A regional hospital purchasing body is tendering for a mobile robot that disinfects rooms with UV-C light. Cleaning staff cannot treat every surface by hand, so the robot has to drive itself between wards, light an empty room and return to its dock. The hospitals sharing the contract expect to take about 500 a year. This is a premium product: safety and repair on site weigh more than price.

It works indoors on hard floors, among people. It must sense obstacles on all sides while driving and have an emergency stop. The UV light must go out if anyone comes near, or if a wire in that guard breaks. Between rooms the light source must be protected from knocks and unable to light; making it ready must be possible under a 2.4 m ceiling. Staff push the robot by hand when it is switched off, and people will sit on it. Its surfaces are wiped with disinfectant.

The docks already exist. Each has two sprung contacts, one above the other, 92 and 140 mm above the floor, and gives 24 V at up to 30 A.

| Need | Target or limit |
|---|---|
| Length × width × height | at most 1,050 × 750 × 1,900 mm |
| Mass | at most 160 kg |
| Turn on the spot | within a 1.3 m circle |
| Speed on the level | at least 1.2 m/s |
| Door sills; ramps | 20 mm; 1:12 |
| Power while disinfecting | 1,800 W at 24 V |
| Time lit on one charge | 2 h |
| Recharge in the dock | at most 8 h |
| Light source, all round | at least from 0.8 to 1.3 m above the floor |
| Hand push or pull; seated person | 200 N; 100 kg |
| Enclosure | IP20 |

---

**The light and its energy**

I start with the tower, because the lit band and the 1,800 W fix most of the rest. Eight amalgam lamps of 180 W give 1,440 W. About 310 W more turns to heat in the body, which leaves only 50 W for fans and controls. Four lamps of twice the length would save sockets, but each would be 1.93 m long (2 × 963 mm), taller than the whole robot may be. So eight lamps stand on a 260 mm circle round an octagonal column, one in front of each polished face. Their bare glass runs from 680 to 1,455 mm above the floor.

Two hours at 1,800 W take 3,600 Wh. Three lithium packs of 24 V and 48 Ah hold 3,456 Wh and last 1.9 h; four hold 4,608 Wh. Four of 40 Ah would hold 3,840 Wh and fall short once they had lost 6%, even without any driving. Lead batteries at some 35 Wh/kg would weigh over 100 kg, leaving under 60 kg for everything else. The four lithium packs weigh 33 kg. Two hang in wells through the chassis plate, 36 mm above the floor, and two stand on the plate at mid-length, so they also steady the tower.

**Turning, and keeping grip**

A body at the full 1,050 × 750 mm has a diagonal of 1.29 m, so it turns within 1.3 m only about its middle. Driven wheels 300 mm behind the middle would swing the front corners through 1.81 m. I put two driven wheels near mid-length, 445 mm apart, and a caster near each corner.

Six rigid wheels would lose drive at the foot of a ramp: at 1:12 the floor there falls about 12 mm away from the middle wheels. Each drive unit therefore hangs on a swing arm of 8 mm S355 plate. The wheel can drop nearly 18 mm and rise 23 mm, so a narrow 20 mm sill still fits under it. The arm's lower edge is 25 mm above the floor and clears that sill by 5 mm.

The spring (5 mm wire, 40 mm outside) gives 430 N as fitted. Through the arm that is 430 × 82/170 = 207 N at the wheel, and the unit's own weight brings it to about 250 N. The two wheels so carry 500 N, and the casters keep about 930 N. The pivot lies 170 mm ahead of the axle and only 45 mm above the floor, so a thrust of 176 N changes the wheel's load by 176 × 45/170 = 47 N.

On a 1:12 ramp, 146 kg needs 119 N, plus about 28 N of rolling drag. That is 4.6 N m at each 125 mm wheel. A 300 W motor giving 0.62 N m through a 20:1 planetary gearbox at 90% delivers 11 N m, and 4,600 rpm gives 1.5 m/s. At the 33 N m peak the 16 mm shaft stub sees about 41 MPa before its keyway is counted. Of the two 6004 bearings the outer one sits inside the hollow hub, with the wheel's mid-plane 1.7 mm outside its middle, so there is almost no overhang. The TPU tread is moulded through twelve 6 mm holes in the rim. These pegs carry the peak torque at 1.7 MPa, so the tread does not depend on its bond.

**Frame and covers at 500 a year**

That volume favours laser-cut, bent and welded steel for the chassis: no casting tools, and slots and tabs locate the walls. Welds pull, so the parts between the walls need room. Two screwed trays have 2 mm a side, taken up with shims, and the deck's M10 bolts pass through 13 mm holes. The deck is 8 mm aluminium. A bent aluminium frame on it carries the tower. The column is extruded 6063 with screw ports in its corners, because it is reflector, mast and cable duct in one.

The large covers are vacuum-formed ABS, 4 mm thick and painted. Injection moulds of this size would not pay. The skirts and end covers are formed as one ring and sawn apart, so their surfaces match. The black covers over the front casters are printed in nylon.

ABS alone should not carry a seated person. Two posts stand under the hood's nose, and 8 mm steel gussets reach under the rims of hood and rear cover. With 1,000 N on the toe of the longer rear gusset, the stress peaks 8.5 mm inward of the load, where the 8 × 5.44 mm section sees 215 MPa. The walls' steel yields at 235, which is too thin a margin under a person, so the gussets are of the arms' S355: 355/215 = 1.65.

**Dark when covered, dark when someone comes**

A transport sleeve of polycarbonate protects the lamps. As a one-piece tube it would have to rise over the cap, and its top would reach nearly 2.7 m. I split it into two like halves, held by magnets, that come off sideways. Each half folds in the lever of a switch and opens the lamp circuit. Six motion sensors look all round. They, the two switches and a thermostat lie in monitored loops, and any of them, or a broken wire, opens two contactors in series.

Two laser scanners of 270 degrees hang at opposite corners and look out through a slot between upper and lower covers, with the beam at 200 mm. They and the stop button go to a safety controller, which can take the torque from the drives and apply their brakes.

**Heat and wiring**

IP20 allows open cooling. Carrying off 310 W at a 15 K rise takes 62 m³/h. Air enters at the slot; two fans press it over the inverter and up between the lamp drivers, and a third blows it up the column and out under the cap.

The packs join at a distributor, followed by an isolator that is turned from outside and a 125 A fuse. The inverter's feed is 25 mm² for up to 83 A as the packs run down, the dock's 10 mm² for 30 A. The robot's two copper pads are backed by a steel bracket on the end wall, so the docking push bypasses the cover. PTFE leads for the lamps and the sensors rise inside the column, tied to separate rods. Motor leads have slack for the swing arms, and nothing needs a slip ring.

**Building and repairing it**

The chassis is welded first. Drive units, casters and trays follow, the trays are wired from above, and then comes the deck with its electronics. The tower's harnesses are tied to the bare rods on the bench and the column is lowered over them. The hood goes on over the bare column, then head and lamps; packs, rear cover, skirts and sleeve close the job.

For service, two screws free the rear cover, which draws off aft and opens fuses, inverter and lamp drivers. Packs slide out at the ends and sides with deck and tower in place. A lamp lifts 42 mm and comes out sideways once cap and socket are off. The one-piece hood comes off only over the stripped tower, so computer and motor controller are slow to reach. As repair on site weighs more than price, that stays open: the hood must be split, or the hospitals asked whether they can live with it.

**Against the brief**

- Size: met, 930 × 660 × 1,710 mm without the stops called for below. Mass: met, 146 kg; the charger and the stops may add up to 14 kg, to be weighed.
- Turning: met. The farthest rear corner is 557 mm from the axle's middle, a 1.11 m circle.
- Speed: met, 1.5 m/s at 24 V and about 1.3 m/s with the packs down at 21 V.
- Ramp: torque met, 4.6 of 11 N m. It takes a friction of 0.29, or just under 0.4 in reverse at the ramp's foot, where the springs slacken; the tread's grip on freshly wiped floors is to be tested.
- Sill: travel and clearance suffice, but the casters will not climb a square 20 mm edge from standstill. I estimate a run-up of 0.2 m/s forwards and 0.5 m/s in reverse; to be tested.
- Power: missed by the rated draws. Lamps and heat come to about 1,750 W; fans (18 W), computer (35), scanners (12), status lights (12), display (5), router (5), cameras (4) and safety controller (3) add 94 W, which makes 1,844 W. An inverter or lamp drivers with at least 44 W less loss must be found, and the whole measured.
- Time lit: met, 2.56 h at 1,800 W with new packs. Wear and driving share the margin: packs that have lost 15% of their capacity hold 3,917 Wh, which leaves 317 Wh for driving, and are then to be changed.
- Recharge: missed at the dock's nominal 24 V, because the packs fill only at 29.4 V. A step-up charger, which needs room and cooling, must go between pads and packs; 4,608 Wh/(24 V × 30 A) = 6.4 h then leaves 1.6 h for its losses and the taper. Whether that is enough is to be tested.
- Lit band: met, 680 to 1,455 mm, apart from two thin rings of lamp supports.
- Low ceiling: met, as the sleeve comes off sideways and nothing rises above 1,710 of 2,400 mm. Dock contacts: met, at 92 and 140 mm.
- Hand push: missed at 1.5 m, where 105 N lifts one side and 164 N one end (see below). At 200 N the rear cover's two bonded blocks see about 0.5 MPa at their edge, because the screws hold them 10 mm below the bond's middle. A keyed release lifts the brakes; the bond and the rolling effort are to be tested.
- Seated person: the 8 mm gussets hold, at 215 of 355 MPa. The 3 mm rests near the rear cover's front edge do not: 1,000 N gives 6 × 1,000 × 4/(3 × 4²) = 500 MPa in steel of 235, so they must be 8 mm S355 too. The posts' M8 studs see 30 MPa straight down, but their bending under the sloping hood is to be worked out; the side walls behind the gussets and the ABS itself are to be tested.
- IP20, obstacle sensing, emergency stop, UV guard, the sleeve under knocks, driving and docking unaided, and paint under UV-C and disinfectant: to be tested.
- Price: not costed.

Two weak spots remain. With all casters swung inward, a sideways push at 1.5 m lifts one side at about 930 × 0.17/1.5 = 105 N, about half the brief's 200 N. A push from front or rear lifts one end at about 930 × 0.265/1.5 = 164 N. The robot could fall on someone, so fixed stops must be added low on all four sides, beyond the casters. Their reach is to be worked out and tested at 200 N, within the brief's size and turning circle, and clear of its 20 mm sill, its ramps, the docks and the packs' way out. And the sleeve's switches are light, so that they cannot tip a half that stands alone. Their contacts are therefore not forced open, and the thermostat acts only once the lamps have lit and heated the air. Fail-safe light barriers, which each half blocks without force and which also open the loop when they fail, must replace them before the covered lamps count as unable to light.

The step-up charger, the stops, the thicker rests, the light barriers and the inverter or lamp drivers with less loss are not in the model below yet; release waits for them all, and for the decision on the hood.

design.py (build123d, millimetres) builds the pieces and their assembly, and ends with product, the parts list, where each made piece names the folder of its shop programs. Its other words: bodies: what moves as one, the first standing still; joins: how the copies of a body hold; joints: a tree, each at 0 in the pose drawn; stops: copies that meet at the end of a range; couples: gears, screws, belts and cables; rolls: how it runs on the floor; springs: their two ends; order: each copy with the way it comes from, and how far; show: about six seconds of the product at work; along: threaded on before the wire is fixed; yearly: how many are made in a year; spec: the ratings, loads, sizes and flows of such a product; drives: what moves each axis; harnesses: wires and cables with their ends, holds and runs, cut to length. Part 1 of 5:

FILE: design.py
"""UV-C disinfection robot: a six-wheeled platform, a hooded body and a tower of eight lamps in its transport sleeve.

x is forward, y to the robot's left, z up; the origin is on the floor under the tower.
"""

import functools
import math
from typing import NamedTuple

from build123d import *


LENGTH, WIDTH, HEIGHT = 930, 660, 1710
SIDES = {"left": 1, "right": -1}
CLEAR = {3: 3.4, 4: 4.5, 5: 5.5, 6: 6.6, 8: 9, 10: 11}  # ISO 273 medium
PITCH = {3: 0.5, 4: 0.7, 5: 0.8, 6: 1, 8: 1.25, 10: 1.5}  # ISO 261 coarse
SHEET, PLATE = 3, 5
CLINCH = {4: (5.4, 7.9), 5: (6.4, 8.7)}  # clinch nuts: hole, body
SLIP, GLUE_GAP, LEAD_IN, EDGE_BREAK = 0.04, 0.1, 0.5, 0.3

# ---- Hood and rear cover. Outlines are lists of corners (x, y, radius), anticlockwise.
WALL = 4  # of all formed covers
DRAFT, PAINT_FILM = 4, 0.15
TRIM_STOCK = 15  # by which the forming tools run on past the trim lines
RIM_Z = 215  # upper edge of the scanner slot
STEP_Z, STEP_EDGE_R, STEP_BLEND_R = 335, 9, 5  # the steps over the two scanners
FRONT_STEP = [(60, -60, 20), (452, -60, 20), (461, 298, 55), (60, 276, 20)]
REAR_STEP = [(-467, -302, 30), (160, -266, 20), (160, 160, 20), (-433, 160, 20)]

HOOD_NOSE, HOOD_BROW, HOOD_TAIL, HOOD_HALF = 455, 462, -326, 280
HOOD_NOSE_R, HOOD_BROW_R, HOOD_TAIL_R = 195, 270, 270
HOOD_CROWN = [(-350, 626), (0, 598), (480, 485)]  # x, z of the arc of its top
HOOD_BEVEL, HOOD_BEVEL_R = 24, 16
COLLAR_Z, COLLAR_R, COLLAR_FLARE, COLLAR_EDGE_R, COLLAR_BLEND_R = 640, 163, 26, 8, 6
COLLAR_HOLE, COLLAR_SEAM, COLLAR_LEDGE = 306, 0.4, 4  # the hood goes on over the bare column
COLUMN_GAP, COLLAR_LAMP_HOLE = 7, 29
PANEL_X, PANEL_SIZE, PANEL_DEPTH, PANEL_R, PANEL_DRAFT, PANEL_EDGE_R = 288, (142, 205), 8, 16, 35, 7
PANEL_WINDOW = (119, 162)
STOP_X, BUTTON_X, BUTTON_Y = 395, 315, 140
BUTTON_HOLE = 22.3  # IEC 60947-5-1
STOP_COLLAR = (34, BUTTON_HOLE, 1)
LOW_EYE_Z, HIGH_EYE_Z = 284, 604
EYES = [(LOW_EYE_Z, (135, 44)), (HIGH_EYE_Z, (125, 34))]
BEZEL_WALL, BEZEL_GAP, BEZEL_SLOT = 1.5, 1, (88, 18)

SEAM, SEAM_FOOT_X, SEAM_KNEE, SEAM_KNEE_R = 3, 52, (166, 490), 38
SEAM_BREAK_X, SEAM_BREAK_R = -225, 500
LAP_X, LAP_GAP, LEDGE = 150, 1, 20  # the rear cover runs on under the hood, and is drawn off aft while the hood stays on
REAR_X, REAR_R, REAR_TOP_R, REAR_TOP_Z, REAR_EDGE_R = -446, 36, 48, 556, 12
REAR_HALF = HOOD_HALF - WALL - LAP_GAP

# Bonded blocks take the covers' hidden screws
BLOCK_REACH, BLOCK_TAIL, BLOCK_W, BLOCK_H = 24, 12, 16, 12
INSERT_D, INSERT_L = 6, 8
RIM_BRACKET_Z, RIM_BRACKET_L, RIM_BRACKET_H, BRACKET_W = 220, 61, 25, 48
RIM_SLOT = (37, 53)
HOOD_BLOCK_X, HOOD_BLOCK, REAR_BLOCK_Y, REAR_BLOCK = 232, (30, 40), 70, (40, 20)
REST_X, REST_TOE, REST_PLAY, REST_DROP = 140, 4, 2, 0.3
# Someone who sits on the hood is borne by two posts under its nose and two rests under its rim, not by its blocks
HOOD_REST_X, HOOD_REST_T = 295, 8
HOOD_POST_AT, HOOD_POST_D, HOOD_POST_L, HOOD_POST_THREAD = (384, 78), 20, 125, 24
HOOD_FOOT_D, HOOD_FOOT_H, HOOD_FOOT_NECK, HOOD_FOOT_STUD = 30, 10, 14, 30  # heights from the middle of its ball
# Someone who sits on the rear cover is borne by two rests under its rim, not by the tray or the scanner
REAR_REST_X, REAR_REST_T = -295, 8

# ---- Skirts
SKIRT_Z, LEDGE_Z, LIP_Z, SKIRT_DRAFT, SKIRT_EDGE_R = 48, 171, 178, 3, 10
SKIRT_REAR, SKIRT_HALF, PAD_BAY_X = -460, WIDTH / 2, 456
SKIRT_SIDE = [(PAD_BAY_X, 42, 6), (467, 60, 24), (445, 165, 130), (335, 290, 170), (-200, SKIRT_HALF, 2000), (SKIRT_REAR, SKIRT_HALF, 55)]
WAIST, WAIST_R, WAIST_DRAFT, WAIST_COVE = (382, 230), 100, 10, 15
ARCH_X, ARCH_Y, ARCH_Z, ARCH_R = 234, 150, 138, 28
END_COVER_HALF = 166
SKIRT_SCREW = (-320, 122)  # x, z
SKIRT_BLOCKS, END_BLOCK = [(274, 256), (-274, 278)], (408, 100)
CORNER_AT, CORNER_YAW, CORNER_W, CORNER_Z, CORNER_GAP = (406, 203), 37, 84, 130, 2  # the black covers over the front casters
CORNER_NOSE, CORNER_APRON, CORNER_TAIL, CORNER_R, CORNER_WALL = 4, -17, -45, 18, 3
CORNER_BOSS, CORNER_BOSS_D = (-34, 24), 13
SWITCH_FACE, SWITCH_BOX_W, SWITCH_BOX_TOP, SWITCH_Z, SWITCH_Y, SWITCH_HOLE = -22, 70, 212, 191, 15, 16.3
PAD, PAD_Z, PAD_PITCH, PAD_SCREW_Y = (26, 22, 26), 116, 48, 28
PAD_WINDOW = (PAD[0] + 1, PAD[1] + 1, 4.5)
PAD_BLOCK, PAD_FLANGE, PAD_R, PAD_PLAY, PAD_THREAD = (72, 88, 14), (32, 28, 4), 3.5, 0.1, 12
PAD_TAIL_D, PAD_AIR_GAP = 16, 3
PAD_BRACKET_W, PAD_BRACKET_Z, PAD_BRACKET_FOOT, PAD_BRACKET_HOLE = 120, (66, 164), 28, 7
PAD_BRACKET_SCREW_Y, PAD_BRACKET_SCREW_Z, DRIVER_HOLE = 46, (50, 145), 12
INLET_Y, INLET_Z, INLET_HOLE = 135, 125, 24.3
RELEASE_Z = 130

# ---- Chassis
FLOOR_Z = 150
FLOOR_TOP = FLOOR_Z + PLATE
FLOOR_SIDE = [(422, 150, 10), (352, 243, 10), (300, 268, 10), (255, 268, 5), (240, 222, 10), (-232, 222, 10), (-255, 290, 5), (-350, 290, 10), (-422, 150, 10)]
SIDE_Y, SIDE_X, SIDE_TOP = 208, (135, 310), 300  # between the side walls a middle pack comes out
SIDE_TAB_X, DECK_PROP_X = (150, 240), (250, 280)
SIDE_BAR_T, SIDE_BAR_SCREW_X, SIDE_BAR_SCREW_Z = 4, (150, 225), 164
END_X, END_T, END_HALF, END_TOP, END_SLOT = 364, 8, 125, 213, 10
DECK_BOLT, DECK_BOLT_HOLE, EAR_Y = (170, 178), 13, 160  # the holes allow for the pull of the welds
WELD_NUT, WELD_NUT_COLLAR = (10, 17, 8), (12.5, 1.15)  # DIN 929 M10
PACK, PACK_PLAY, PACK_PLUG_Z = (180, 165, 175), 0.7, 150
FOAM, FOAM_FREE, FOAM_R = (120, 36, 4), 6, 5
WELL_MOUTH, WELL_Z, WELL_HALF, WELL_EAR = END_X - END_T, 36, PACK[1] / 2 + PACK_PLAY, (30, 36)  # an end pack passes under the covers' rim
WELL_X, PACK_Y = WELL_MOUTH - FOAM[2] - PACK[0] / 2, SIDE_Y - FOAM[2] - PACK[1] / 2
PACK_WALL_W, PACK_LIP, PLUG_WINDOW, PACK_STOP = 160, 26, (44, 28, 6), (50, 20)
TRAY_Z, TRAY_X, TRAY_FLANGE_X, TRAY_FLANGE_Z = 238, 170, 296, 206
TRAY_T, TRAY_SCREW_X, TRAY_SCREW_Z, TRAY_SLOT = 4, (190, 275), 216, 8.5
SHIM, SHIMS = (110, 36, 1), 2  # a side; more or fewer go in, to suit the welded span
TRAY_PLAY = SHIMS * SHIM[2]
TRAY_HALF = SIDE_Y - PLATE - TRAY_PLAY
TRAY_FLAT = TRAY_HALF - 2.5 * TRAY_T
CONTROL_TRAY_END = [(372, -TRAY_FLAT, 25), (372, 122, 5), (303, TRAY_FLAT, 5)]
POWER_TRAY_END = [(316, -TRAY_FLAT, 4), (316, -245, 8), (434, -245, 22), (434, 110, 8), (384, 110, 5), (303, TRAY_FLAT, 5)]
FLOOR_HOLES, GROMMET_HOLE = [(143, 65), (143, -65), (130, -112), (-140, 55)], 32
TRAY_HOLE, TRAY_GROMMET_HOLE, TRAY_STRIP_L = (352, -135), 23, 380
LIGHT_Z, LIGHT_DEPTH, LIGHT_WALL, LIGHT_FOOT_Z, LIGHT_SCREW_Z = (179, 210), 14, 2, 170, 174.5
SIDE_LIGHT, END_LIGHT, LED_PITCH, LED_Z = 610, 240, 33, 195
SIDE_LEAD_X, END_LEAD_Y, LEAD_HOLE = 112, 104, 15

# ---- Running gear
WHEEL_D, WHEEL_W, TRACK, AXLE_X = 125, 32, 445, 15
AXLE_Z = WHEEL_D / 2
CASTER_BASE, CASTER_TRACK, CASTER_TRAIL = 305, 405, 40
REAR_TRACK = 435  # as wide as the casters can swivel within the skirts
CASTER_PLATE, CASTER_HOLE = (70, 78, 3), (26, 30)
PLAIN_WASHER, LOCK_WASHER = (16, 8.4, 1.6), (13.5, 8.7, 2.5)  # M8: ISO 7089, DIN 25201
SPRING_WASHER = (14, 6.4, 1.5)  # M6: DIN 6796
SMALL_WASHER, LARGE_WASHER = (10, 5.3, 1), (20, 10.5, 2)  # M5, M10: ISO 7089

# One drive unit serves both sides. Its z runs outward along the axle from the gearbox's face
DRIVE_Y, GEAR_RATIO = 190, 20
MOTOR_D, GEAR_L, MOTOR_L, BRAKE_L, ENCODER_L = 63, 56, 84, 26, 16
BRAKE_D, ENCODER_D, MOTOR_END = 58, 44, -GEAR_L - MOTOR_L
BRAKE_END = MOTOR_END - BRAKE_L
GEAR_PILOT, GEAR_PILOT_L, GEAR_PCD, GEAR_BORE = 46, 2.4, 60, 16
PIVOT_X, PIVOT_Z = 170, 45  # far ahead and low, so that the drive's torque changes the wheel's load little
PIVOT_D, PIVOT_BORE, PIVOT_TUBE_D = 12, 14, 24
LUG_Y, LUG_SPAN, LUG_W, LUG_R, LUG_TAB = 120, 90, 60, 16, 20
BUSH_L, BUSH_FLANGE, BUSH_GRIP, PIVOT_PLAY = 12, (20, 1), 0.04, 0.4
PIVOT_TUBE_L = LUG_SPAN - 2 * (PLATE + BUSH_FLANGE[1] + PIVOT_PLAY)
ARM_T, ARM_END_R = 8, 20
ARM_LAND, ARM_LAND_X = 7, 40  # faced on both sides between gearbox and bearing housing
ARM_SKIM = (ARM_T - ARM_LAND) / 2
ARM_R = AXLE_Z - PIVOT_Z + ARM_END_R
SPRING_X, SPRING_Y, SEAT_Z, SEAT_TAB, SEAT_SLOT = 88, 166, 58, 24, (20, 14)
# The drive wheels bear 500 N of the weight, enough for the rated thrust; the rest stays on the casters and keeps the tower steady
SPRING_D, SPRING_WIRE, SPRING_COILS, SPRING_FREE = 40, 5, 11, 124  # 430 N as fitted; at the wheel 250 N and 3 N/mm
SPRING_L = FLOOR_Z - SEAT_Z
POST_D, POST_L, STEM_D, STEM_L = 24, 79, 12, 35
DROOP_BUFFER = (28, STEM_D - 0.5, 4)  # stretched over the stem
SWING = [-5.9, 7.8]  # from the buffer on the stem to the post's shoulder: the wheel drops 18 and rises 23, for a sill of 20 or a ramp of 1:12
BEARING = (20, 42, 12)  # 6004-2RS
END_FLOAT = 0.4  # of the outer rings between the gearbox's pilot and the housing's lip; their stack scatters by 0.34 at worst
BEARING_Z, SPACER_L, SPACER_D, HOUSING_D, HOUSING_LIP = GEAR_PILOT_L + END_FLOAT, 10, 26, 70, (37, 2.5)
HOUSING_END = BEARING_Z + 2 * BEARING[2] + SPACER_L + HOUSING_LIP[1]
SPIGOT_Z = BEARING_Z + 0.5  # the housing's spigot stays clear of the gearbox's pilot
HUB_Z = BEARING_Z + 2 * (BEARING[2] + SPACER_L)
HUB_D, HUB_HOLLOW, HUB_WEB, HUB_BOSS_D, HUB_BOSS_L = 112, 98, 6, 40, 24
HUB_GROOVE, HUB_GROOVE_AT = (5, 1), (6, 21)  # width and depth; they hold the tread sideways
HUB_PEGS, HUB_PEG_D = 12, 6  # the tread runs through the rim, and these pegs carry the torque: 1.7 MPa at 33 N m
TREAD_Z = (TRACK - WHEEL_W) / 2 - DRIVE_Y
STUB_Z, COLLAR_L, KEY_L = -26, 4, 20
KEYS = {"Gear key": (5, 3, GEAR_BORE, -14), "Wheel key": (6, 3.5, BEARING[0], HUB_Z + 11)}  # DIN 6885 A: width, depth in the shaft, shaft, z
HUB_KEYWAY, END_WASHER, END_THREAD = 12.8, (28, 8.5, 3), 16
SHAFT_STEPS = [  # diameter, from, to: gearbox stub, collar, bearing seat (k6), hub seat
    (GEAR_BORE - SLIP, STUB_Z, BEARING_Z - COLLAR_L), (SPACER_D, BEARING_Z - COLLAR_L, BEARING_Z),
    (BEARING[0] + 0.01, BEARING_Z, HUB_Z - SPACER_L), (BEARING[0] - SLIP, HUB_Z - SPACER_L, HUB_Z + HUB_BOSS_L - 0.5)]
INNER_SPACER, OUTER_SPACER = (SPACER_D, BEARING[0] + 0.2, SPACER_L), (BEARING[1] - 0.2, HOUSING_LIP[0], SPACER_L)

# ---- Upper frame
DECK_Z, DECK_T, DECK_X, DECK_HALF, DECK_NOSE_R, DECK_TAIL_R = 350, 8, 400, 232, 150, 30
DECK_SLOTS = {"Long edge strip": (130, 0, 58, 282), "Short edge strip": (-146, -43, 66, 72)}  # cable ways: x, y, length, width
DECK_SLOT_R, EDGE_STRIP = 10, (1, 4)  # wall, lap
# 310 W of loss take 62 m3/h at a rise of 15 K. Air comes in at the scanner slot; two fans press it into the closed bay over the inverter,
# from which it rises through the shelf's slots between the ballasts; the tower fan blows it up the column and out under the cap.
BAY_X, BAFFLE_X, BAFFLE_PLAY, BAFFLE_TAB, BAFFLE_TAB_Z = -300, 85, 0.5, 16, (378, 436)
SHELF_X, SHELF_Z, SHELF, SHELF_SLOT = -290, 465, (210, 440), (120, 10)
FAN_WALL_L, FAN_WALL_Y, FAN_WALL_FOOT, FAN_WALL_LIP = 188, 190, 228, 150
FAN, TOWER_FAN, FAN_Z = (80, 25, 71.5, 76), (92, 38, 82.5, 88), 407  # frame, depth, holes, bore
FRAME_T, FRAME_L, FRAME_TOP_Y, FRAME_KNEE_Y, FRAME_FOOT_Y = 4, 200, 100, 180, 226
FRAME_SCREWS = [(x, s * 210) for s in (1, -1) for x in (-75, 0, 75)]
FRAME_WINDOW, FRAME_HOLES = (120, 150), [(-62, 0), (0, -62), (0, 62)]
RAIL, RAIL_STOP_W = (120, 35, 7.5), 6  # EN 60715
STANDOFF_L, BOARD_T = 10, 1.6
POWER_BOARD, LAMP_BOARD, BOARD_HOLE_INSET = (130, 96), (110, 80), 5
STUD_Z, STUD_L, STUD_PITCH, LINK_W, SHORT_LINK, LONG_LINK = 22, 11, 50, 16, (60, 80), 200
GUARD_H, GUARD_T, GUARD_POSTS = 35, 2, [(-426, 130), (-426, -98)]
GUARD = [(-213, -180, 5), (-213, 180, 5), (-340, 180, 5), (-340, 205, 5), (-433, 205, 5), (-433, -108, 5), (-380, -108, 5), (-308, -180, 5)]
TIE_MOUNT = (19, 5)

# ---- Sensors
SCAN_Z, SCANNER_AT, SCANNER_R, SCANNER_BACK = 200, (388, 233), 47, -52
SCANNER_HOLES, SCANNER_PORT_Z = [(y, z) for y in (-36, 36) for z in (50, 110)], 100
HANGER_REACH, HANGER_SCREW = 42, (30, 20)
CAMERA_HOLES = 45
LOW_CAMERA_X, HIGH_CAMERA_X, HIGH_HANGER_REACH = 409, 134, 31
MOTION_SENSOR_R, MOTION_SENSOR_HOLES, SENSOR_PLUG_HOLE = 133, 24, 11
SMALL_SENSOR_YAWS = (28, 107, -107, -28)  # with the two at the rear, lenses of 110 degrees overlap all round
SLEEVE_SENSOR_YAW, LEVER_HINGE, LEVER_W, LEVER_T = 67.5, (9, -10), 4, 2
THERMOSTAT_YAW, THERMOSTAT_R, THERMOSTAT_STEM = 112.5, 102, (6, 120)  # its tip hangs in the air that rises from the lamps, below the fan's outlet

# ---- Tower
LAMPS, LAMP_RING_R, LAMP_D = 8, 130, 19
TOWER_BASE_D, TOWER_BASE_T, SEAT_DEPTH = COLLAR_HOLE + 2 * COLLAR_LEDGE, 10, 6
TOWER_Z = COLLAR_Z - WALL
FRAME_TOP_Z = TOWER_Z - TOWER_BASE_T
COLUMN_R, COLUMN_WALL, COLUMN_TOP = 88, 3, 1570
PORT_R, PORT_BOSS, PORT_D, PORT_SLIT, PORT_THREAD, DUCT_D = 78, 14, 6.8, 3, 24, 100
BASE_DUCT_D, BASE_NOTCH_D = 128, 30
COLUMN_FLAT = COLUMN_R * math.cos(math.pi / LAMPS)
WIRE_ROD_D, WIRE_ROD_R, WIRE_ROD_YAW, WIRE_ROD_THREAD, ROD_GROMMET_HOLE = 10, 70, 45, 14, 14
WIRE_TIE_Z, WIRE_TIE_PITCH, WIRE_TIES = 750, 150, 6
FERRULE_D, FERRULE_WALL, LOW_FERRULE_L, HIGH_FERRULE_L = 25, 1.5, 50, 106
CUP_D, CUP_BORE, CUP_L, CUP_FLOOR, CUSHION_T, CUSHION_FREE = 21.6, 19.4, 20, 3.5, 7.5, 10
LAMP_TOP, LAMP_PINS = 1604, [(x, y) for x in (-3.2, 3.2) for y in (-4, 4)]  # G10q base
LAMP_Z = TOWER_Z - SEAT_DEPTH + CUP_FLOOR + CUSHION_T
SUPPORT_Z, SUPPORT_T, SUPPORT_BAND, SUPPORT_ARM, SUPPORT_EYE, SUPPORT_TAB = (940, 1264), 1.5, 16, 14, (24, 32), (14, 20)
SUPPORT_GAP, SUPPORT_SLOT, EYE_MOUTH, LINER_BORE, LINER_MOUTH = 2, 5, 21, 20, 18  # a lamp is clipped in from outside
HOLDER_D, HOLDER_L, HOLDER_BORE, HOLDER_SEAT = 29, 73, 20, 10
HOLDER_NECK, HOLDER_GROOVE, HOLDER_GROOVE_AT = (27.5, 32), (2, 1), (16, 24, 32)  # diameter and length; width and depth; below the head plate
HOLDER_FLANGE, HOLDER_PLAY = (33, 3), 0.2
CAP_Z, CAP_D, CAP_SLOPE, CAP_PEAK_X, CAP_BEVEL, CAP_BEVEL_R = 1624, 304, 7.5, -127, 15, 10
HEAD_D, HEAD_T, HEAD_POST_D, SOCKET_HOLES, CAP_BLOCK_YAWS = 292, 8, 16, 44, (17, 118)
WIRE_ROD_L = CAP_Z + HEAD_T - TOWER_Z
SLEEVE_D, SLEEVE_T, SLEEVE_TOP, SLEEVE_BORE, SLEEVE_EDGE_R = 358, 2, 1614, 308, 8
SLEEVE_RING_T, SLEEVE_REBATE, SLEEVE_SEAT_D = 15, 5, 334
SLEEVE_TOP_BORE = 296  # it folds the sleeve sensors' levers in by 4
SLEEVE_SEAM, MAGNET, MAGNET_R, MAGNET_Z = 0.4, (6, 6), 166, 9.5  # two like halves, which magnets hold together, come off sideways under any ceiling
SLEEVE_Z, SLEEVE_RING_D = COLLAR_Z - SLEEVE_REBATE, SLEEVE_D - 2 * (SLEEVE_T + GLUE_GAP)
SLEEVE_L = SLEEVE_TOP - SLEEVE_RING_T + SLEEVE_REBATE - SLEEVE_Z

# ---- Bought electrical units
FORE, AFT, PORT, STARBOARD, UP, DOWN = (1, 0, 0), (-1, 0, 0), (0, 1, 0), (0, -1, 0), (0, 0, 1), (0, 0, -1)
SOCKETS = {  # width, height, depth
    "XT90": (21.4, 10.4, 10), "XT60": (16, 8.6, 8), "MR60": (19.4, 8.4, 8),
    "Micro-Fit 2x1": (7.3, 4.3, 6), "Micro-Fit 2x2": (7.3, 7.3, 6), "Micro-Fit 2x3": (10.3, 7.3, 6), "Micro-Fit 2x4": (13.3, 7.3, 6), "Mini-Fit 2x2": (10, 10, 9),
    "JST GH 2": (4.2, 4.6, 4), "JST GH 6": (9.2, 4.6, 4), "JST PH 4": (10.2, 4.9, 5), "pluggable 5.08 3": (15.7, 15.4, 8), "pluggable 5.08 4": (20.7, 15.4, 8),
    "M12 4": (15.4, 15.4, 9), "M12 8": (15.4, 15.4, 9), "RJ45": (14, 13.4, 13), "USB-A": (16.4, 8.4, 12), "USB-C": (12.4, 7, 6.5),
}


class Unit(NamedTuple):
    """A cased unit that stands on z = 0: its size, the holes in its foot, and its sockets as name: (kind, mouth, way out)."""

    size: tuple
    holes: list
    ports: dict


def four(x, y):
    return [(a * x, b * y) for a in (1, -1) for b in (1, -1)]


FOOT_T = 5
BATTERY = Unit(PACK, [], {"out": ("XT90", (-PACK[0] / 2, 0, PACK_PLUG_Z), AFT)})
INVERTER = Unit((184, 330, 70), four(75, 173), {"ac": ("pluggable 5.08 3", (92, 10, 35), FORE), "remote": ("Micro-Fit 2x2", (92, -120, 20), FORE)})
INVERTER_STUDS = (106, -43, 25)
LAMP_DRIVER = Unit((170, 44, 44), [(92, 0), (-92, 0)], {
    "ac": ("pluggable 5.08 3", (-85, 0, 28), AFT), "lamp": ("pluggable 5.08 4", (85, 0, 28), FORE), "status": ("JST GH 2", (30, 0, 44), UP)})
CONVERTER = Unit((38, 55, 25), [(0, 35), (0, -35)], {"plug": ("Mini-Fit 2x2", (4, -15, 25), UP)})
MOTOR_CONTROLLER = Unit((84, 130, 40), [(x, y) for x in (49, -49) for y in (-58, 58)], {
    "left power": ("MR60", (-42, 48, 24), AFT), "left signal": ("Micro-Fit 2x4", (-42, 24, 24), AFT),
    "right power": ("MR60", (-42, -24, 24), AFT), "right signal": ("Micro-Fit 2x4", (-42, -48, 24), AFT),
    "supply": ("XT90", (42, -35, 24), FORE), "usb": ("USB-C", (-42, 0, 24), AFT),
    "safe": ("Micro-Fit 2x4", (36, -50, 40), UP), "logic": ("Micro-Fit 2x1", (36, -20, 40), UP)})
SAFETY_CONTROLLER = Unit((110, 45, 40), [], {name: (f"Micro-Fit 2x{columns}", (22 * k - 44, y, 40), UP) for y, row in (
    (11, {"lamps": 1, "watch": 3, "drives": 2, "front": 4, "motors": 4}),
    (-11, {"guard": 3, "stop": 2, "rear": 4, "reset": 1, "supply": 2})) for k, (name, columns) in enumerate(row.items())})
CONTACTOR = Unit((84, 36, 45), [], {"coil": ("Micro-Fit 2x1", (12, 0, 45), UP), "mirror": ("Micro-Fit 2x1", (-12, 0, 45), UP)})
RAIL_STOP = Unit((45, RAIL_STOP_W, 24), [], {})
CONTACTOR_TERMINAL = (42, 18, 18)  # x, pitch, z
COMPUTER = Unit((120, 170, 48), four(45, 92), {
    "supply": ("Micro-Fit 2x1", (-60, -70, 22), AFT), "lan": ("RJ45", (-60, -45, 22), AFT),
    **{name: ("USB-A", (-60, y, 22), AFT) for name, y in (("high camera", -15), ("lamp board", 12), ("motors", 39), ("display", 66))},
    "low camera": ("USB-A", (60, 60, 22), FORE)})
ROUTER = Unit((74, 96, 32), [(0, 55), (0, -55)], {
    "supply": ("Micro-Fit 2x1", (-37, -38, 17), AFT), **{name: ("RJ45", (-37, y, 17), AFT) for name, y in (("rear", -16), ("front", 8), ("lan", 32))}})
DISTRIBUTOR = Unit((102, 156, STUD_Z), [(-39, 85), (-39, -85)], {})
WAY_Y, WAY_PITCH, MAIN_STUD_X = (-57, -19, 19, 57), 19, (-36, -76)  # four fused ways; the main studs are minus and plus
FUSE_HOLDER = Unit((72, 24, STUD_Z), [(0, -20), (0, 20)], {})
ISOLATOR, KNOB_D, KNOB_L = Unit((76, 76, STUD_Z), [(46, 24), (0, -46)], {}), 46, 34
FUSE_STUDS, ISOLATOR_STUDS = ([(s * STUD_PITCH / 2, y) for s in (1, -1)] for y in (0, -23))
CHARGE_DIODES, CHARGE_STUD_X = Unit((110, 50, STUD_Z), [(63, 18), (-63, -18)], {"hand": ("XT60", (-55, 6, 11), AFT)}), 43
DISPLAY = Unit((138, 166, BLOCK_H), [], {"usb": ("USB-C", (-69, 50, 6), AFT)})
SCANNER = Unit((99, 94, 148), [], {"safety": ("M12 8", (SCANNER_BACK, -13, SCANNER_PORT_Z), AFT), "data": ("M12 4", (SCANNER_BACK, 13, SCANNER_PORT_Z), AFT)})
CAMERA = Unit((25, 90, 25), [], {"usb": ("USB-C", (10, 45, 0), PORT)})
STOP_BUTTON = Unit((30, 30, 40), [], {"plug": ("Micro-Fit 2x3", (0, 0, -40), DOWN)})
PUSH_BUTTON = Unit((30, 30, 36), [], {"plug": ("Micro-Fit 2x1", (0, 0, -36), DOWN)})
SMALL_SWITCH = Unit((26, 26, 26), [], {"plug": ("Micro-Fit 2x1", (0, 0, -26), DOWN)})
INLET = Unit((32, 32, 24), [], {"plug": ("XT60", (0, 0, -24), DOWN)})
MOTION_SENSOR = Unit((22, 34, 72), [], {"plug": ("JST GH 6", (0, 0, 0), UP)})
SMALL_SENSOR = Unit((22, 22, 14), [], {"plug": ("JST GH 6", (0, 0, -14), DOWN)})
SLEEVE_SENSOR = Unit((22, 34, 26), [], {"plug": ("JST GH 2", (0, 0, 0), UP)})
PROBE = Unit((12, 12, 12), [], {"plug": ("JST GH 2", (0, 0, -12), DOWN)})
SIDE_STRIP, END_STRIP = (Unit((length - 10, 16, 0.6), [], {"plug": ("JST PH 4", (x, 0, -6), DOWN)}) for length, x in ((SIDE_LIGHT, SIDE_LEAD_X), (END_LIGHT, END_LEAD_Y)))
DISTRIBUTOR_X = -225


# ---------------------------------------------------------------- Sketch and feature helpers

ON_BASE = (Align.CENTER, Align.CENTER, Align.MIN)
HANGING = (Align.CENTER, Align.CENTER, Align.MAX)


def tan(degrees):
    return math.tan(math.radians(degrees))


def cos(degrees):
    return math.cos(math.radians(degrees))


def sin(degrees):
    return math.sin(math.radians(degrees))


def ring(radius, count, first=0.0):
    return [(radius * cos(first + 360 * k / count), radius * sin(first + 360 * k / count)) for k in range(count)]


def facing(origin, normal, across=None):
    """The place at origin whose z is normal."""
    return Plane(origin=origin, x_dir=across, z_dir=normal).location


def outline(corners, inset=0.0):
    """The face within corners (x, y) or (x, y, radius), drawn in all round by inset."""
    points, path = [Vector(c[0], c[1]) for c in corners], []
    for k, corner in enumerate(corners):
        come, go = (points[k] - points[k - 1]).normalized(), (points[(k + 1) % len(points)] - points[k]).normalized()
        turn = math.atan2(come.cross(go).Z, come.dot(go))
        inward = Vector(-(come + go).Y, (come + go).X).normalized()
        tip = points[k] + inward * (inset / math.cos(turn / 2))
        radius = corner[2] - math.copysign(1, turn) * inset if len(corner) > 2 and corner[2] else 0
        lead, rise = radius * math.tan(abs(turn) / 2), math.copysign(radius / math.cos(turn / 2) - radius, turn)
        path.append((tip - come * lead, tip + inward * rise, tip + go * lead))
    edges = []
    for before, (start, middle, end) in zip(path[-1:] + path, path):
        if (start - before[2]).length > 1e-6:
            edges.append(Edge.make_line(before[2], start))
        if (end - start).length > 1e-6:
            edges.append(Edge.make_three_point_arc(start, middle, end))
    return Face(Wire(edges))


def oblong(x0, x1, y0, y1, r=0):
    return [(x0, y0, r), (x1, y0, r), (x1, y1, r), (x0, y1, r)]


def both_sides(left):
    """A whole outline from its left half, given from front to rear."""
    return [*left, *((x, -y, *r) for x, y, *r in reversed(left))]


def folded(path, t):
    """The section of sheet that lies to the left of path, bent with an inside radius of one thickness."""
    points, near, far = [Vector(*p) for p in path], [], []
    ways = [(b - a).normalized() for a, b in zip(points, points[1:])]
    for point, come, go in zip(points, ways[:1] + ways, ways + ways[-1:]):
        across = Vector(-(come + go).Y, (come + go).X) * (t / (1 + come.dot(go)))
        radii = (0, 0) if come == go else (2 * t, t) if come.cross(go).Z > 0 else (t, 2 * t)
        near.append((point.X, point.Y, radii[0]))
        far.append((point.X + across.X, point.Y + across.Y, radii[1]))
    return outline(near + far[::-1])


def turned(*steps, bore=0.0):
    """The half section of a round piece along z; each step is (diameter, from, to)."""
    corners = [(bore / 2, steps[0][1]), *(corner for d, z0, z1 in steps for corner in ((d / 2, z0), (d / 2, z1))), (bore / 2, steps[-1][2])]
    return Plane.XZ * outline(corners)


def rims(builder, *circles):
    """The round edges about z, each named as (diameter, z)."""
    return [e for e in builder.edges().filter_by(GeomType.CIRCLE) if any(abs(2 * e.radius - d) < 1e-3 and (e.arc_center - Vector(0, 0, z)).length < 1e-3 for d, z in circles)]


def drill(places, d, depth):
    """Holes that run from each place along its -z, as a screw's shank does."""
    with Locations(*places):
        Cylinder(d / 2, depth, align=HANGING, mode=Mode.SUBTRACT)


def tap_blind(place, size, depth):
    """A thread, with its core hole three pitches deeper."""
    drill([place], size, depth)
    drill([place], round(size - PITCH[size] + 0.01, 1), depth + 3 * PITCH[size])


def pierce(points, d):
    """Round holes in the sketch."""
    with Locations(*points):
        Circle(d / 2, mode=Mode.SUBTRACT)


def plan_of(places):
    return [(at.position.X, at.position.Y) for at in places]


def drafted(corners, level, z0, z1, draft, wall=0.0, top=None):
    """A block from z0 to z1 whose outline is corners at level, leaning in by draft."""
    sections = [Pos(0, 0, z) * outline(c, wall + (z - level) * tan(draft)).outer_wire() for c, z in ((corners, z0), (top or corners, z1))]
    return Solid.make_loft(sections, ruled=True)


def blend(edges, radius):
    """Rounds edges in a fixed order."""
    fillet(sorted(edges, key=lambda e: [round(v, 1) for v in e.center()]), radius)


def bevel_top(builder, size, radius):
    """A wide bevel with soft edges round the uppermost face."""
    chamfer(max(builder.faces(), key=lambda f: f.normal_at().Z).edges(), size)
    creases = []
    for edge in builder.edges(Select.LAST):
        normals = [f.normal_at(edge @ 0.5) for f in builder.faces() if edge in f.edges()]
        if len(normals) == 2 and 20 < normals[0].get_angle(normals[1]) < 70:
            creases.append(edge)
    blend(creases, radius)


# ---------------------------------------------------------------- Skins
# With wall = WALL each gives its inside, which is the forming tool.

BEVEL_LOSS, CAP_BEVEL_LOSS, EASED = 0.45, 0.55, 0.6  # inside, a bevel is narrower and an edge's radius smaller by these parts of the wall
POOLING = 1.04  # the sheet stays thicker in the recess and on the steps


def crown(x, y=0.0, depth=0.0):
    """The place on the hood's top at x, y, sunk by depth."""
    arc = Edge.make_three_point_arc(*((u, 0, w) for u, w in HOOD_CROWN))
    run = x - arc.arc_center.X
    up = Vector(run, 0, math.sqrt(arc.radius**2 - run**2)) / arc.radius
    return facing(arc.arc_center + up * (arc.radius - depth) + Vector(0, y, 0), up, (up.Z, 0, -up.X))


def hood_plan(nose, nose_r):
    return both_sides([(nose, HOOD_HALF, nose_r), (HOOD_TAIL, HOOD_HALF, HOOD_TAIL_R)])


def seam_line():
    """Side view of what is cut from the hood to let the rear cover in."""
    lean, past = (SEAM_KNEE[0] - SEAM_FOOT_X) / (SEAM_KNEE[1] - RIM_Z), 60
    top = REAR_TOP_Z + SEAM
    return [(REAR_X - past, RIM_Z - past), (SEAM_FOOT_X - past * lean, RIM_Z - past), (*SEAM_KNEE, SEAM_KNEE_R), (SEAM_BREAK_X, top, SEAM_BREAK_R), (REAR_X - past, top)]


def rear_opening():
    """Plan of what is cut from the rear cover's top, under the hood."""
    inset = (REAR_TOP_Z - RIM_Z) * tan(DRAFT) + LEDGE
    return both_sides([(HOOD_NOSE, HOOD_HALF - inset, 0), (HOOD_TAIL + inset, HOOD_HALF - inset, HOOD_TAIL_R - inset)])


def scanner_step(corners, wall):
    with BuildPart() as step:
        add(drafted(corners, RIM_Z, RIM_Z - TRIM_STOCK, STEP_Z - POOLING * wall, DRAFT, wall))
        fillet(step.edges().group_by(Axis.Z)[-1], STEP_EDGE_R - 0.9 * wall)
    return step.part


def panel_recess(wall):
    long, wide = (s / 2 for s in PANEL_SIZE)
    with BuildPart() as recess:
        add(drafted(oblong(-long, long, -wide, wide, PANEL_R), 0, -wall, PANEL_DEPTH + 2, -PANEL_DRAFT, -POOLING * wall / cos(PANEL_DRAFT)))
        fillet(recess.edges().group_by(Axis.Z)[0], PANEL_EDGE_R - WALL + wall)
    return crown(PANEL_X, depth=PANEL_DEPTH) * recess.part


@functools.cache
def hood_skin(wall=0.0):
    arc = Edge.make_three_point_arc(*HOOD_CROWN)
    collar_top, collar_foot, collar_r = COLLAR_Z - wall, REAR_TOP_Z - 10, COLLAR_R - wall * tan(45 - COLLAR_FLARE / 2)
    collar = [(0, collar_foot), (collar_r + (collar_top - collar_foot) * tan(COLLAR_FLARE), collar_foot), (collar_r, collar_top, COLLAR_EDGE_R - EASED * wall), (0, collar_top)]
    with BuildPart() as skin:
        add(drafted(hood_plan(HOOD_NOSE, HOOD_NOSE_R), RIM_Z, RIM_Z - TRIM_STOCK, COLLAR_Z + 10, DRAFT, wall, hood_plan(HOOD_BROW, HOOD_BROW_R)))
        with BuildSketch(Plane.XZ), Locations(arc.arc_center):
            Circle(arc.radius - wall)
        extrude(amount=SKIRT_HALF, both=True, mode=Mode.INTERSECT)
        bevel_top(skin, HOOD_BEVEL - BEVEL_LOSS * wall, HOOD_BEVEL_R - EASED * wall)
        revolve(Plane.XZ * outline(collar))
        blend(skin.edges(Select.NEW), COLLAR_BLEND_R + wall)
        add(panel_recess(wall), mode=Mode.SUBTRACT)
        blend(skin.edges(Select.NEW), PANEL_EDGE_R - EASED * wall)
        add(scanner_step(FRONT_STEP, wall))
        blend(skin.edges(Select.NEW), STEP_BLEND_R + wall)
    return skin.part


@functools.cache
def rear_skin(wall=0.0):
    front, past = SEAM_KNEE[0] + 100, 50
    fall = (REAR_TOP_Z + SEAM - SEAM_KNEE[1]) / (SEAM_KNEE[0] - SEAM_BREAK_X)
    side_view = [(REAR_X - past, 0), (front + past, 0), (front + past, REAR_TOP_Z - fall * (front + past - SEAM_BREAK_X)), (SEAM_BREAK_X, REAR_TOP_Z, SEAM_BREAK_R), (REAR_X - past, REAR_TOP_Z)]
    low, high = (oblong(REAR_X, front, -REAR_HALF, REAR_HALF, r) for r in (REAR_R, REAR_TOP_R))
    with BuildPart() as skin:
        add(drafted(low, RIM_Z, RIM_Z - TRIM_STOCK, REAR_TOP_Z + 10, DRAFT, wall, high))
        extrude(Plane.XZ * outline(side_view, wall), SKIRT_HALF, both=True, mode=Mode.INTERSECT)
        top = [e for f in skin.faces() if f.normal_at().Z > 0.9 for e in f.edges()]
        fillet([e for e in top if top.count(e) == 1], REAR_EDGE_R - wall)
        add(scanner_step(REAR_STEP, wall))
        blend(skin.edges(Select.NEW), STEP_BLEND_R + wall)
    return skin.part


@functools.cache
def skirt_skin(wall=0.0):
    """The whole ring from which both skirts and both end covers are cut."""
    with BuildPart() as skin:
        add(drafted(both_sides(SKIRT_SIDE), SKIRT_Z, SKIRT_Z - TRIM_STOCK, LEDGE_Z - wall, SKIRT_DRAFT, wall))
        fillet(skin.edges().group_by(Axis.Z)[-1], SKIRT_EDGE_R - wall)
        add(drafted(oblong(-WAIST[0], WAIST[0], -WAIST[1], WAIST[1], WAIST_R), LEDGE_Z, LEDGE_Z - 10, RIM_Z - wall, WAIST_DRAFT, wall))
        blend(skin.edges(Select.NEW), WAIST_COVE + wall)
        fillet(skin.edges().group_by(Axis.Z)[-1], SKIRT_EDGE_R - wall)
    return skin.part


@functools.cache
def cap_skin(wall=0.0):
    top = Plane((CAP_PEAK_X, 0, HEIGHT - CAP_Z), z_dir=(sin(CAP_SLOPE), 0, cos(CAP_SLOPE)))
    with BuildPart() as skin:
        with BuildSketch(Plane.XY.offset(-TRIM_STOCK)):
            Circle(CAP_D / 2 - wall + TRIM_STOCK * tan(DRAFT))
        extrude(amount=HEIGHT - CAP_Z + 2 * TRIM_STOCK, taper=DRAFT)
        split(bisect_by=top.offset(-wall), keep=Keep.BOTTOM)
        bevel_top(skin, CAP_BEVEL - CAP_BEVEL_LOSS * wall, CAP_BEVEL_R - wall)
    return skin.part


# ---------------------------------------------------------------- Layout: where each copy stands
# The pieces take their screw holes from these places.

FLIP, ABOUT = Rot(180, 0, 0), Rot(0, 0, 180)


def at_level(points, z):
    return [Pos(x, y, z) for x, y in points]


def each(places, *offsets):
    return [at * offset for at in places for offset in offsets]


def along_z(*heights):
    return [Pos(0, 0, z) for z in heights]


def foot_screws(name, unit):
    return each(AT[name], *at_level(unit.holes, FOOT_T))


def on_skirt(reach, across, z, yaw):
    """A place on the skirts' leaning wall, z outward and y upward; reach is the wall's distance at its lower edge."""
    return Rot(0, 0, yaw) * facing((reach - (z - SKIRT_Z) * tan(SKIRT_DRAFT), across, z), (cos(SKIRT_DRAFT), 0, sin(SKIRT_DRAFT)), PORT)


def wall_block(rim, yaw, z):
    """A block at height z against a cover's wall, which looks along yaw and whose rim passes through the given point."""
    return Pos(*rim, z) * Rot(0, 0, yaw) * Pos(-WALL - BLOCK_REACH - (z - RIM_Z) * tan(DRAFT), 0, 0)


def step_rim(start, end, axis, value):
    """The point on the slanting flank of a scanner step whose x (axis 0) or y (1) has that value."""
    return Vector(start[:2]) + (Vector(end[:2]) - Vector(start[:2])) * ((value - start[axis]) / (end[axis] - start[axis]))


def step_block(start, end, axis, value, z):
    """A block at height z against that flank."""
    rim = step_rim(start, end, axis, value)
    return wall_block((rim.X, rim.Y), math.degrees(math.atan2(start[0] - end[0], end[1] - start[1])), z)


def light_screws(length):
    """One near each end of a diffuser's foot, and one in the middle of a long one."""
    return [facing((s * (length / 2 - 50), LIGHT_WALL, LIGHT_SCREW_Z), PORT) for s in ((1, 0, -1) if length > END_LIGHT else (1, -1))]


AT = {name: [Pos()] for name in ("Hood", "Rear cover", "Left skirt", "Right skirt", "Front end cover", "Rear end cover", "Control tray", "Tower frame")}

# Chassis
AT["Chassis plate"] = along_z(FLOOR_Z)
AT["Side wall"] = AT["Mirrored side wall"] = AT["End wall"] = [Pos(), ABOUT]
AT["Side bar"] = [Pos(0, s * (SIDE_Y + SIDE_BAR_T / 2), 0) for s in (1, -1)]
AT["Side bar screw"] = [facing((e * x, s * (SIDE_Y + SIDE_BAR_T), SIDE_BAR_SCREW_Z), (0, s, 0)) for s in (1, -1) for e in (1, -1) for x in SIDE_BAR_SCREW_X]
AT["Battery well"] = each(AT["End wall"], Pos(WELL_X, 0, WELL_Z))
AT["Well back"] = each(AT["Battery well"], Pos(-PACK[0] / 2, 0, 0))
AT["Well ear"] = each(AT["End wall"], *(facing((WELL_MOUTH - END_T, s * (WELL_HALF + SHEET + WELL_EAR[0] / 2), FLOOR_Z - WELL_EAR[1] / 2), FORE, PORT) for s in (1, -1)))
AT["End wall screw"] = each(AT["Well ear"], Pos(0, 0, 2 * END_T))
AT["Pack wall"] = [Rot(0, 0, s * 90) * Pos(PACK_Y - PACK[1] / 2, 0, FLOOR_TOP) for s in (1, -1)]
AT["Pack stop"] = each(at_level(four((PACK[0] + PLATE) / 2 + PACK_PLAY, PACK_Y - (PACK[1] - PACK_STOP[0]) / 2), FLOOR_TOP), Rot(0, 0, 90) * Rot(90, 0, 0) * Pos(0, 0, -PLATE / 2))
AT["Pivot lug"] = [Pos(AXLE_X + PIVOT_X, s * y + PLATE / 2, PIVOT_Z) * Rot(90, 0, 0) for s in (1, -1) for y in (LUG_Y + PLATE / 2, LUG_Y + LUG_SPAN - PLATE / 2)]
AT["Cover rest"] = [Pos(REST_X, s * SIDE_Y, RIM_Z - REST_DROP) * Rot(0, 0, s * 90) for s in (1, -1)]
AT["Left hood rest"], AT["Right hood rest"] = ([Pos(HOOD_REST_X - REST_X, 0, 0) * at] for at in AT["Cover rest"])
AT["Left rear rest"], AT["Right rear rest"] = ([Pos(REAR_REST_X - REST_X, 0, 0) * at] for at in AT["Cover rest"])
AT["Skirt bracket"] = [Pos(SKIRT_SCREW[0], 0, 0) * Rot(0, 0, s * 90) for s in (1, -1)]
AT["Weld nut"] = each(at_level(four(*DECK_BOLT), DECK_Z - DECK_T - PLATE), FLIP)
AT["Floor grommet"] = at_level(FLOOR_HOLES, FLOOR_Z)

# Casters
CASTERS = {f"{end} {side}": (AXLE_X + e * CASTER_BASE, s * track / 2) for end, e, track in (("front", 1, CASTER_TRACK), ("rear", -1, REAR_TRACK)) for side, s in SIDES.items()}
AT["Caster mount"] = AT["Caster fork"] = at_level(CASTERS.values(), FLOOR_Z)
AT["Caster wheel"] = [Pos(x + CASTER_TRAIL, y, AXLE_Z) * Rot(90, 0, 0) for x, y in CASTERS.values()]
AT["Caster nut"] = each(AT["Caster mount"], *at_level(four(*CASTER_HOLE), PLATE))
AT["Caster washer"] = each(AT["Caster nut"], Pos(0, 0, -PLATE - CASTER_PLATE[2]) * FLIP)
AT["Caster screw"] = each(AT["Caster washer"], Pos(0, 0, PLAIN_WASHER[2]))

# Drive units
DRIVES = [Pos(AXLE_X, s * DRIVE_Y, AXLE_Z) * Rot(-s * 90, 0, 0) for s in (1, -1)]
GEARMOTOR = ["Gear case", "Planet carrier", "Motor stator", "Motor rotor", "Motor brake", "Motor encoder"]
AT |= {name: DRIVES for name in (*GEARMOTOR, "Bearing housing", "Wheel shaft", "Wheel hub", "Tread", *KEYS)}
AT["Swing arm"] = [Pos(AXLE_X, s * (DRIVE_Y + ARM_LAND / 2) + ARM_T / 2, AXLE_Z) * Rot(90, 0, 0) for s in (1, -1)]
PIVOTS = [Pos(AXLE_X + PIVOT_X, s * (LUG_Y + LUG_SPAN / 2), PIVOT_Z) * Rot(-s * 90, 0, 0) for s in (1, -1)]
AT["Pivot tube"] = each(PIVOTS, Pos(0, 0, -PIVOT_TUBE_L / 2))
AT["Pivot bush"] = each(PIVOTS, Pos(0, 0, PIVOT_TUBE_L / 2), FLIP * Pos(0, 0, PIVOT_TUBE_L / 2))
AT["Pivot bolt"] = each(PIVOTS, Pos(0, 0, LUG_SPAN / 2))
AT["Pivot nut"] = each(PIVOTS, FLIP * Pos(0, 0, LUG_SPAN / 2))
AT["Spring seat"] = [Pos(AXLE_X + SPRING_X, s * SPRING_Y, SEAT_Z - ARM_T) * turn for s, turn in ((1, Pos()), (-1, ABOUT))]
AT["Bearing inner ring"] = AT["Bearing outer ring"] = each(DRIVES, *along_z(BEARING_Z, BEARING_Z + BEARING[2] + SPACER_L))
AT["Outer spacer"] = each(DRIVES, Pos(0, 0, BEARING_Z + BEARING[2]))
AT["Inner spacer"] = each(DRIVES, *along_z(BEARING_Z + BEARING[2], HUB_Z - SPACER_L))
AT["Housing screw"] = each(DRIVES, *at_level(ring(GEAR_PCD / 2, 4, 45), HOUSING_END))

AT["Wheel washer"] = each(DRIVES, Pos(0, 0, HUB_Z + HUB_BOSS_L))
AT["Wheel lock washer"] = each(AT["Wheel washer"], Pos(0, 0, END_WASHER[2]))
AT["Wheel screw"] = each(AT["Wheel lock washer"], Pos(0, 0, LOCK_WASHER[2]))
AT["Spring post"] = at_level(plan_of(AT["Spring seat"]), FLOOR_Z)
AT["Wheel spring"] = each(AT["Spring post"], Pos(0, 0, -SPRING_L))
AT["Post screw"] = each(AT["Spring post"], Pos(0, 0, PLATE))
AT["Droop buffer"] = each(AT["Spring post"], Pos(0, 0, -POST_L - STEM_L))
AT["Droop washer"] = each(AT["Droop buffer"], FLIP)
AT["Droop screw"] = each(AT["Droop washer"], Pos(0, 0, END_WASHER[2]))

# Batteries, and the trays over the two wells
AT["Battery"] = [*AT["Battery well"], *(Pos(0, s * PACK_Y, FLOOR_TOP) for s in (1, -1))]
AT["Battery pad"] = [*each(AT["End wall"], facing((WELL_MOUTH, 0, WELL_Z + PACK[2] / 2), AFT, PORT)), *(facing((0, s * SIDE_Y, (FLOOR_TOP + LIGHT_Z[1]) / 2), (0, -s, 0), FORE) for s in (1, -1))]
AT["Power tray"] = [ABOUT]
AT["Tray grommet"] = at_level([TRAY_HOLE], TRAY_Z - TRAY_T)
AT["Tray edge strip"] = each(AT["Power tray"], Pos(TRAY_X, 0, TRAY_Z - TRAY_T))
AT["Tray screw"] = [facing((e * x, s * SIDE_Y, TRAY_SCREW_Z), (0, s, 0)) for s in (1, -1) for e in (1, -1) for x in TRAY_SCREW_X]
AT["Tray shim"] = [Pos(x, y, TRAY_SCREW_Z) for k in range(SHIMS) for x, y in four(sum(TRAY_SCREW_X) / 2, TRAY_HALF + (k + 0.5) * SHIM[2])]
AT["Distributor"] = [Pos(DISTRIBUTOR_X, s * LONG_LINK / 2, TRAY_Z) for s in (1, -1)]  # left: the packs, right: the loads
MAIN_X = DISTRIBUTOR_X + MAIN_STUD_X[1] - SHORT_LINK[0] - STUD_PITCH / 2
AT["Main fuse"] = [Pos(MAIN_X, SHORT_LINK[1] - LONG_LINK / 2, TRAY_Z)]
AT["Isolator"] = [Pos(MAIN_X, SHORT_LINK[1] + LONG_LINK / 2 - ISOLATOR_STUDS[0][1], TRAY_Z)]
AT["Minus link"] = [Pos(DISTRIBUTOR_X + MAIN_STUD_X[0], 0, TRAY_Z + STUD_Z) * Rot(0, 0, 90)]
AT["Fuse link"] = [Pos(MAIN_X - STUD_PITCH / 2, SHORT_LINK[1], TRAY_Z + STUD_Z) * Rot(0, 0, 90)]
AT["Plus link"] = each(AT["Distributor"], facing((MAIN_STUD_X[1] - SHORT_LINK[0] / 2, SHORT_LINK[1] / 2, STUD_Z), UP, (-SHORT_LINK[0], SHORT_LINK[1], 0)))
LINKS = {"Minus link": LONG_LINK, "Fuse link": LONG_LINK, "Plus link": math.hypot(*SHORT_LINK)}
AT["Link nut"] = [at * Pos(s * pitch / 2, 0, SHEET) for name, pitch in LINKS.items() for at in AT[name] for s in (1, -1)]
AT["Guard post"], AT["Bus guard"], AT["Guard screw"] = at_level(GUARD_POSTS, TRAY_Z), along_z(TRAY_Z + GUARD_H), at_level(GUARD_POSTS, TRAY_Z + GUARD_H + GUARD_T)
AT["Charge diodes"] = along_z(FLOOR_TOP)
AT["Motor controller"] = [Pos(262, 106, TRAY_Z)]
AT["Converter"] = [Pos(350, -64, TRAY_Z)]
AT["Rail"] = [Pos(262, -28, TRAY_Z) * Rot(0, 0, 90), Pos(-140, 100, DECK_Z)]
AT["Safety controller"] = [AT["Rail"][0] * Pos(-20, 0, RAIL[2]) * Rot(0, 0, -90)]
AT["Drive contactor"] = [AT["Rail"][0] * Pos(21, 0, RAIL[2]) * Rot(0, 0, -90)]
AT["Lamp contactor"] = [AT["Rail"][1] * Pos(s * CONTACTOR.size[1] / 2, 0, RAIL[2]) * Rot(0, 0, 90) for s in (1, -1)]
AT["Rail stop"] = [at * Pos(0, s * (unit.size[1] + RAIL_STOP_W) / 2, 0) for at, unit, s in zip(
    AT["Safety controller"] + AT["Drive contactor"] + AT["Lamp contactor"], (SAFETY_CONTROLLER, CONTACTOR, CONTACTOR, CONTACTOR), (-1, 1, -1, 1))]
RAIL_SCREWS = [Pos(s * (RAIL[0] / 2 - 8), 0, 1) for s in (1, -1)]
AT["Rail screw"] = each(AT["Rail"], *RAIL_SCREWS)
AT["Power unit screw"] = foot_screws("Distributor", DISTRIBUTOR) + foot_screws("Main fuse", FUSE_HOLDER) + foot_screws("Isolator", ISOLATOR)
AT["Controller screw"] = foot_screws("Motor controller", MOTOR_CONTROLLER) + foot_screws("Converter", CONVERTER)
AT["Diode screw"] = foot_screws("Charge diodes", CHARGE_DIODES)

# Boards
BOARD_HOLES = {name: four(size[0] / 2 - BOARD_HOLE_INSET, size[1] / 2 - BOARD_HOLE_INSET) for name, size in (("Power board", POWER_BOARD), ("Lamp board", LAMP_BOARD))}
AT["Power board"] = [Pos(272, -142, TRAY_Z + STANDOFF_L)]
AT["Lamp board"] = [Pos(0, -40, DECK_Z + STANDOFF_L)]
AT["Standoff"] = [at for name, holes in BOARD_HOLES.items() for at in each(AT[name], *at_level(holes, -STANDOFF_L))]
AT["Board screw"] = each(AT["Standoff"], Pos(0, 0, STANDOFF_L + BOARD_T))

# Status lights
AT["Side diffuser"] = [Rot(0, 0, yaw) * Pos(0, SIDE_Y + SIDE_BAR_T, 0) for yaw in (0, 180)]
AT["End diffuser"] = [Rot(0, 0, yaw) * Pos(0, END_X, 0) for yaw in (-90, 90)]
AT["Side LED strip"] = [facing((0, s * (SIDE_Y + SIDE_BAR_T), LED_Z), (0, s, 0), FORE) for s in (1, -1)]
AT["End LED strip"] = each(AT["End diffuser"], facing((0, 0, LED_Z), PORT, FORE))
AT["Diffuser screw"] = each(AT["Side diffuser"], *light_screws(SIDE_LIGHT)) + each(AT["End diffuser"], *light_screws(END_LIGHT))

# Deck, with the sensors that hang from it
AT["Deck"] = along_z(DECK_Z - DECK_T)
AT |= {name: [Pos(x, y, DECK_Z - DECK_T)] for name, (x, y, *_) in DECK_SLOTS.items()}
AT["Deck washer"] = at_level(four(*DECK_BOLT), DECK_Z)
AT["Deck bolt"] = each(AT["Deck washer"], Pos(0, 0, LARGE_WASHER[2]))
AT["Scanner"] = [turn * Pos(*SCANNER_AT, SCAN_Z) * Rot(0, 0, 45) for turn in (Pos(), ABOUT)]
AT["Scanner bracket"] = each(AT["Scanner"], Pos(SCANNER_BACK, 0, 0))
AT["Scanner screw"] = each(AT["Scanner bracket"], *(facing((-SHEET, y, z), AFT) for y, z in SCANNER_HOLES))
AT["Camera"] = [Pos(LOW_CAMERA_X, 0, LOW_EYE_Z), Pos(HIGH_CAMERA_X, 0, HIGH_EYE_Z)]
AT["Low camera bracket"], AT["High camera bracket"] = AT["Camera"][:1], AT["Camera"][1:]
AT["Low camera bezel"], AT["High camera bezel"] = ([at * Pos(CAMERA.size[0] + BEZEL_GAP, 0, 0)] for at in AT["Camera"])
AT["Camera screw"] = each(AT["Camera"], *(facing((-SHEET, s * CAMERA_HOLES / 2, 0), AFT) for s in (1, -1)))
AT["Hanger screw"] = [at * Pos(-HANGER_SCREW[0], s * HANGER_SCREW[1], DECK_Z - DECK_T - SHEET - at.position.Z) * FLIP for at in AT["Scanner bracket"] + AT["Low camera bracket"] for s in (1, -1)]
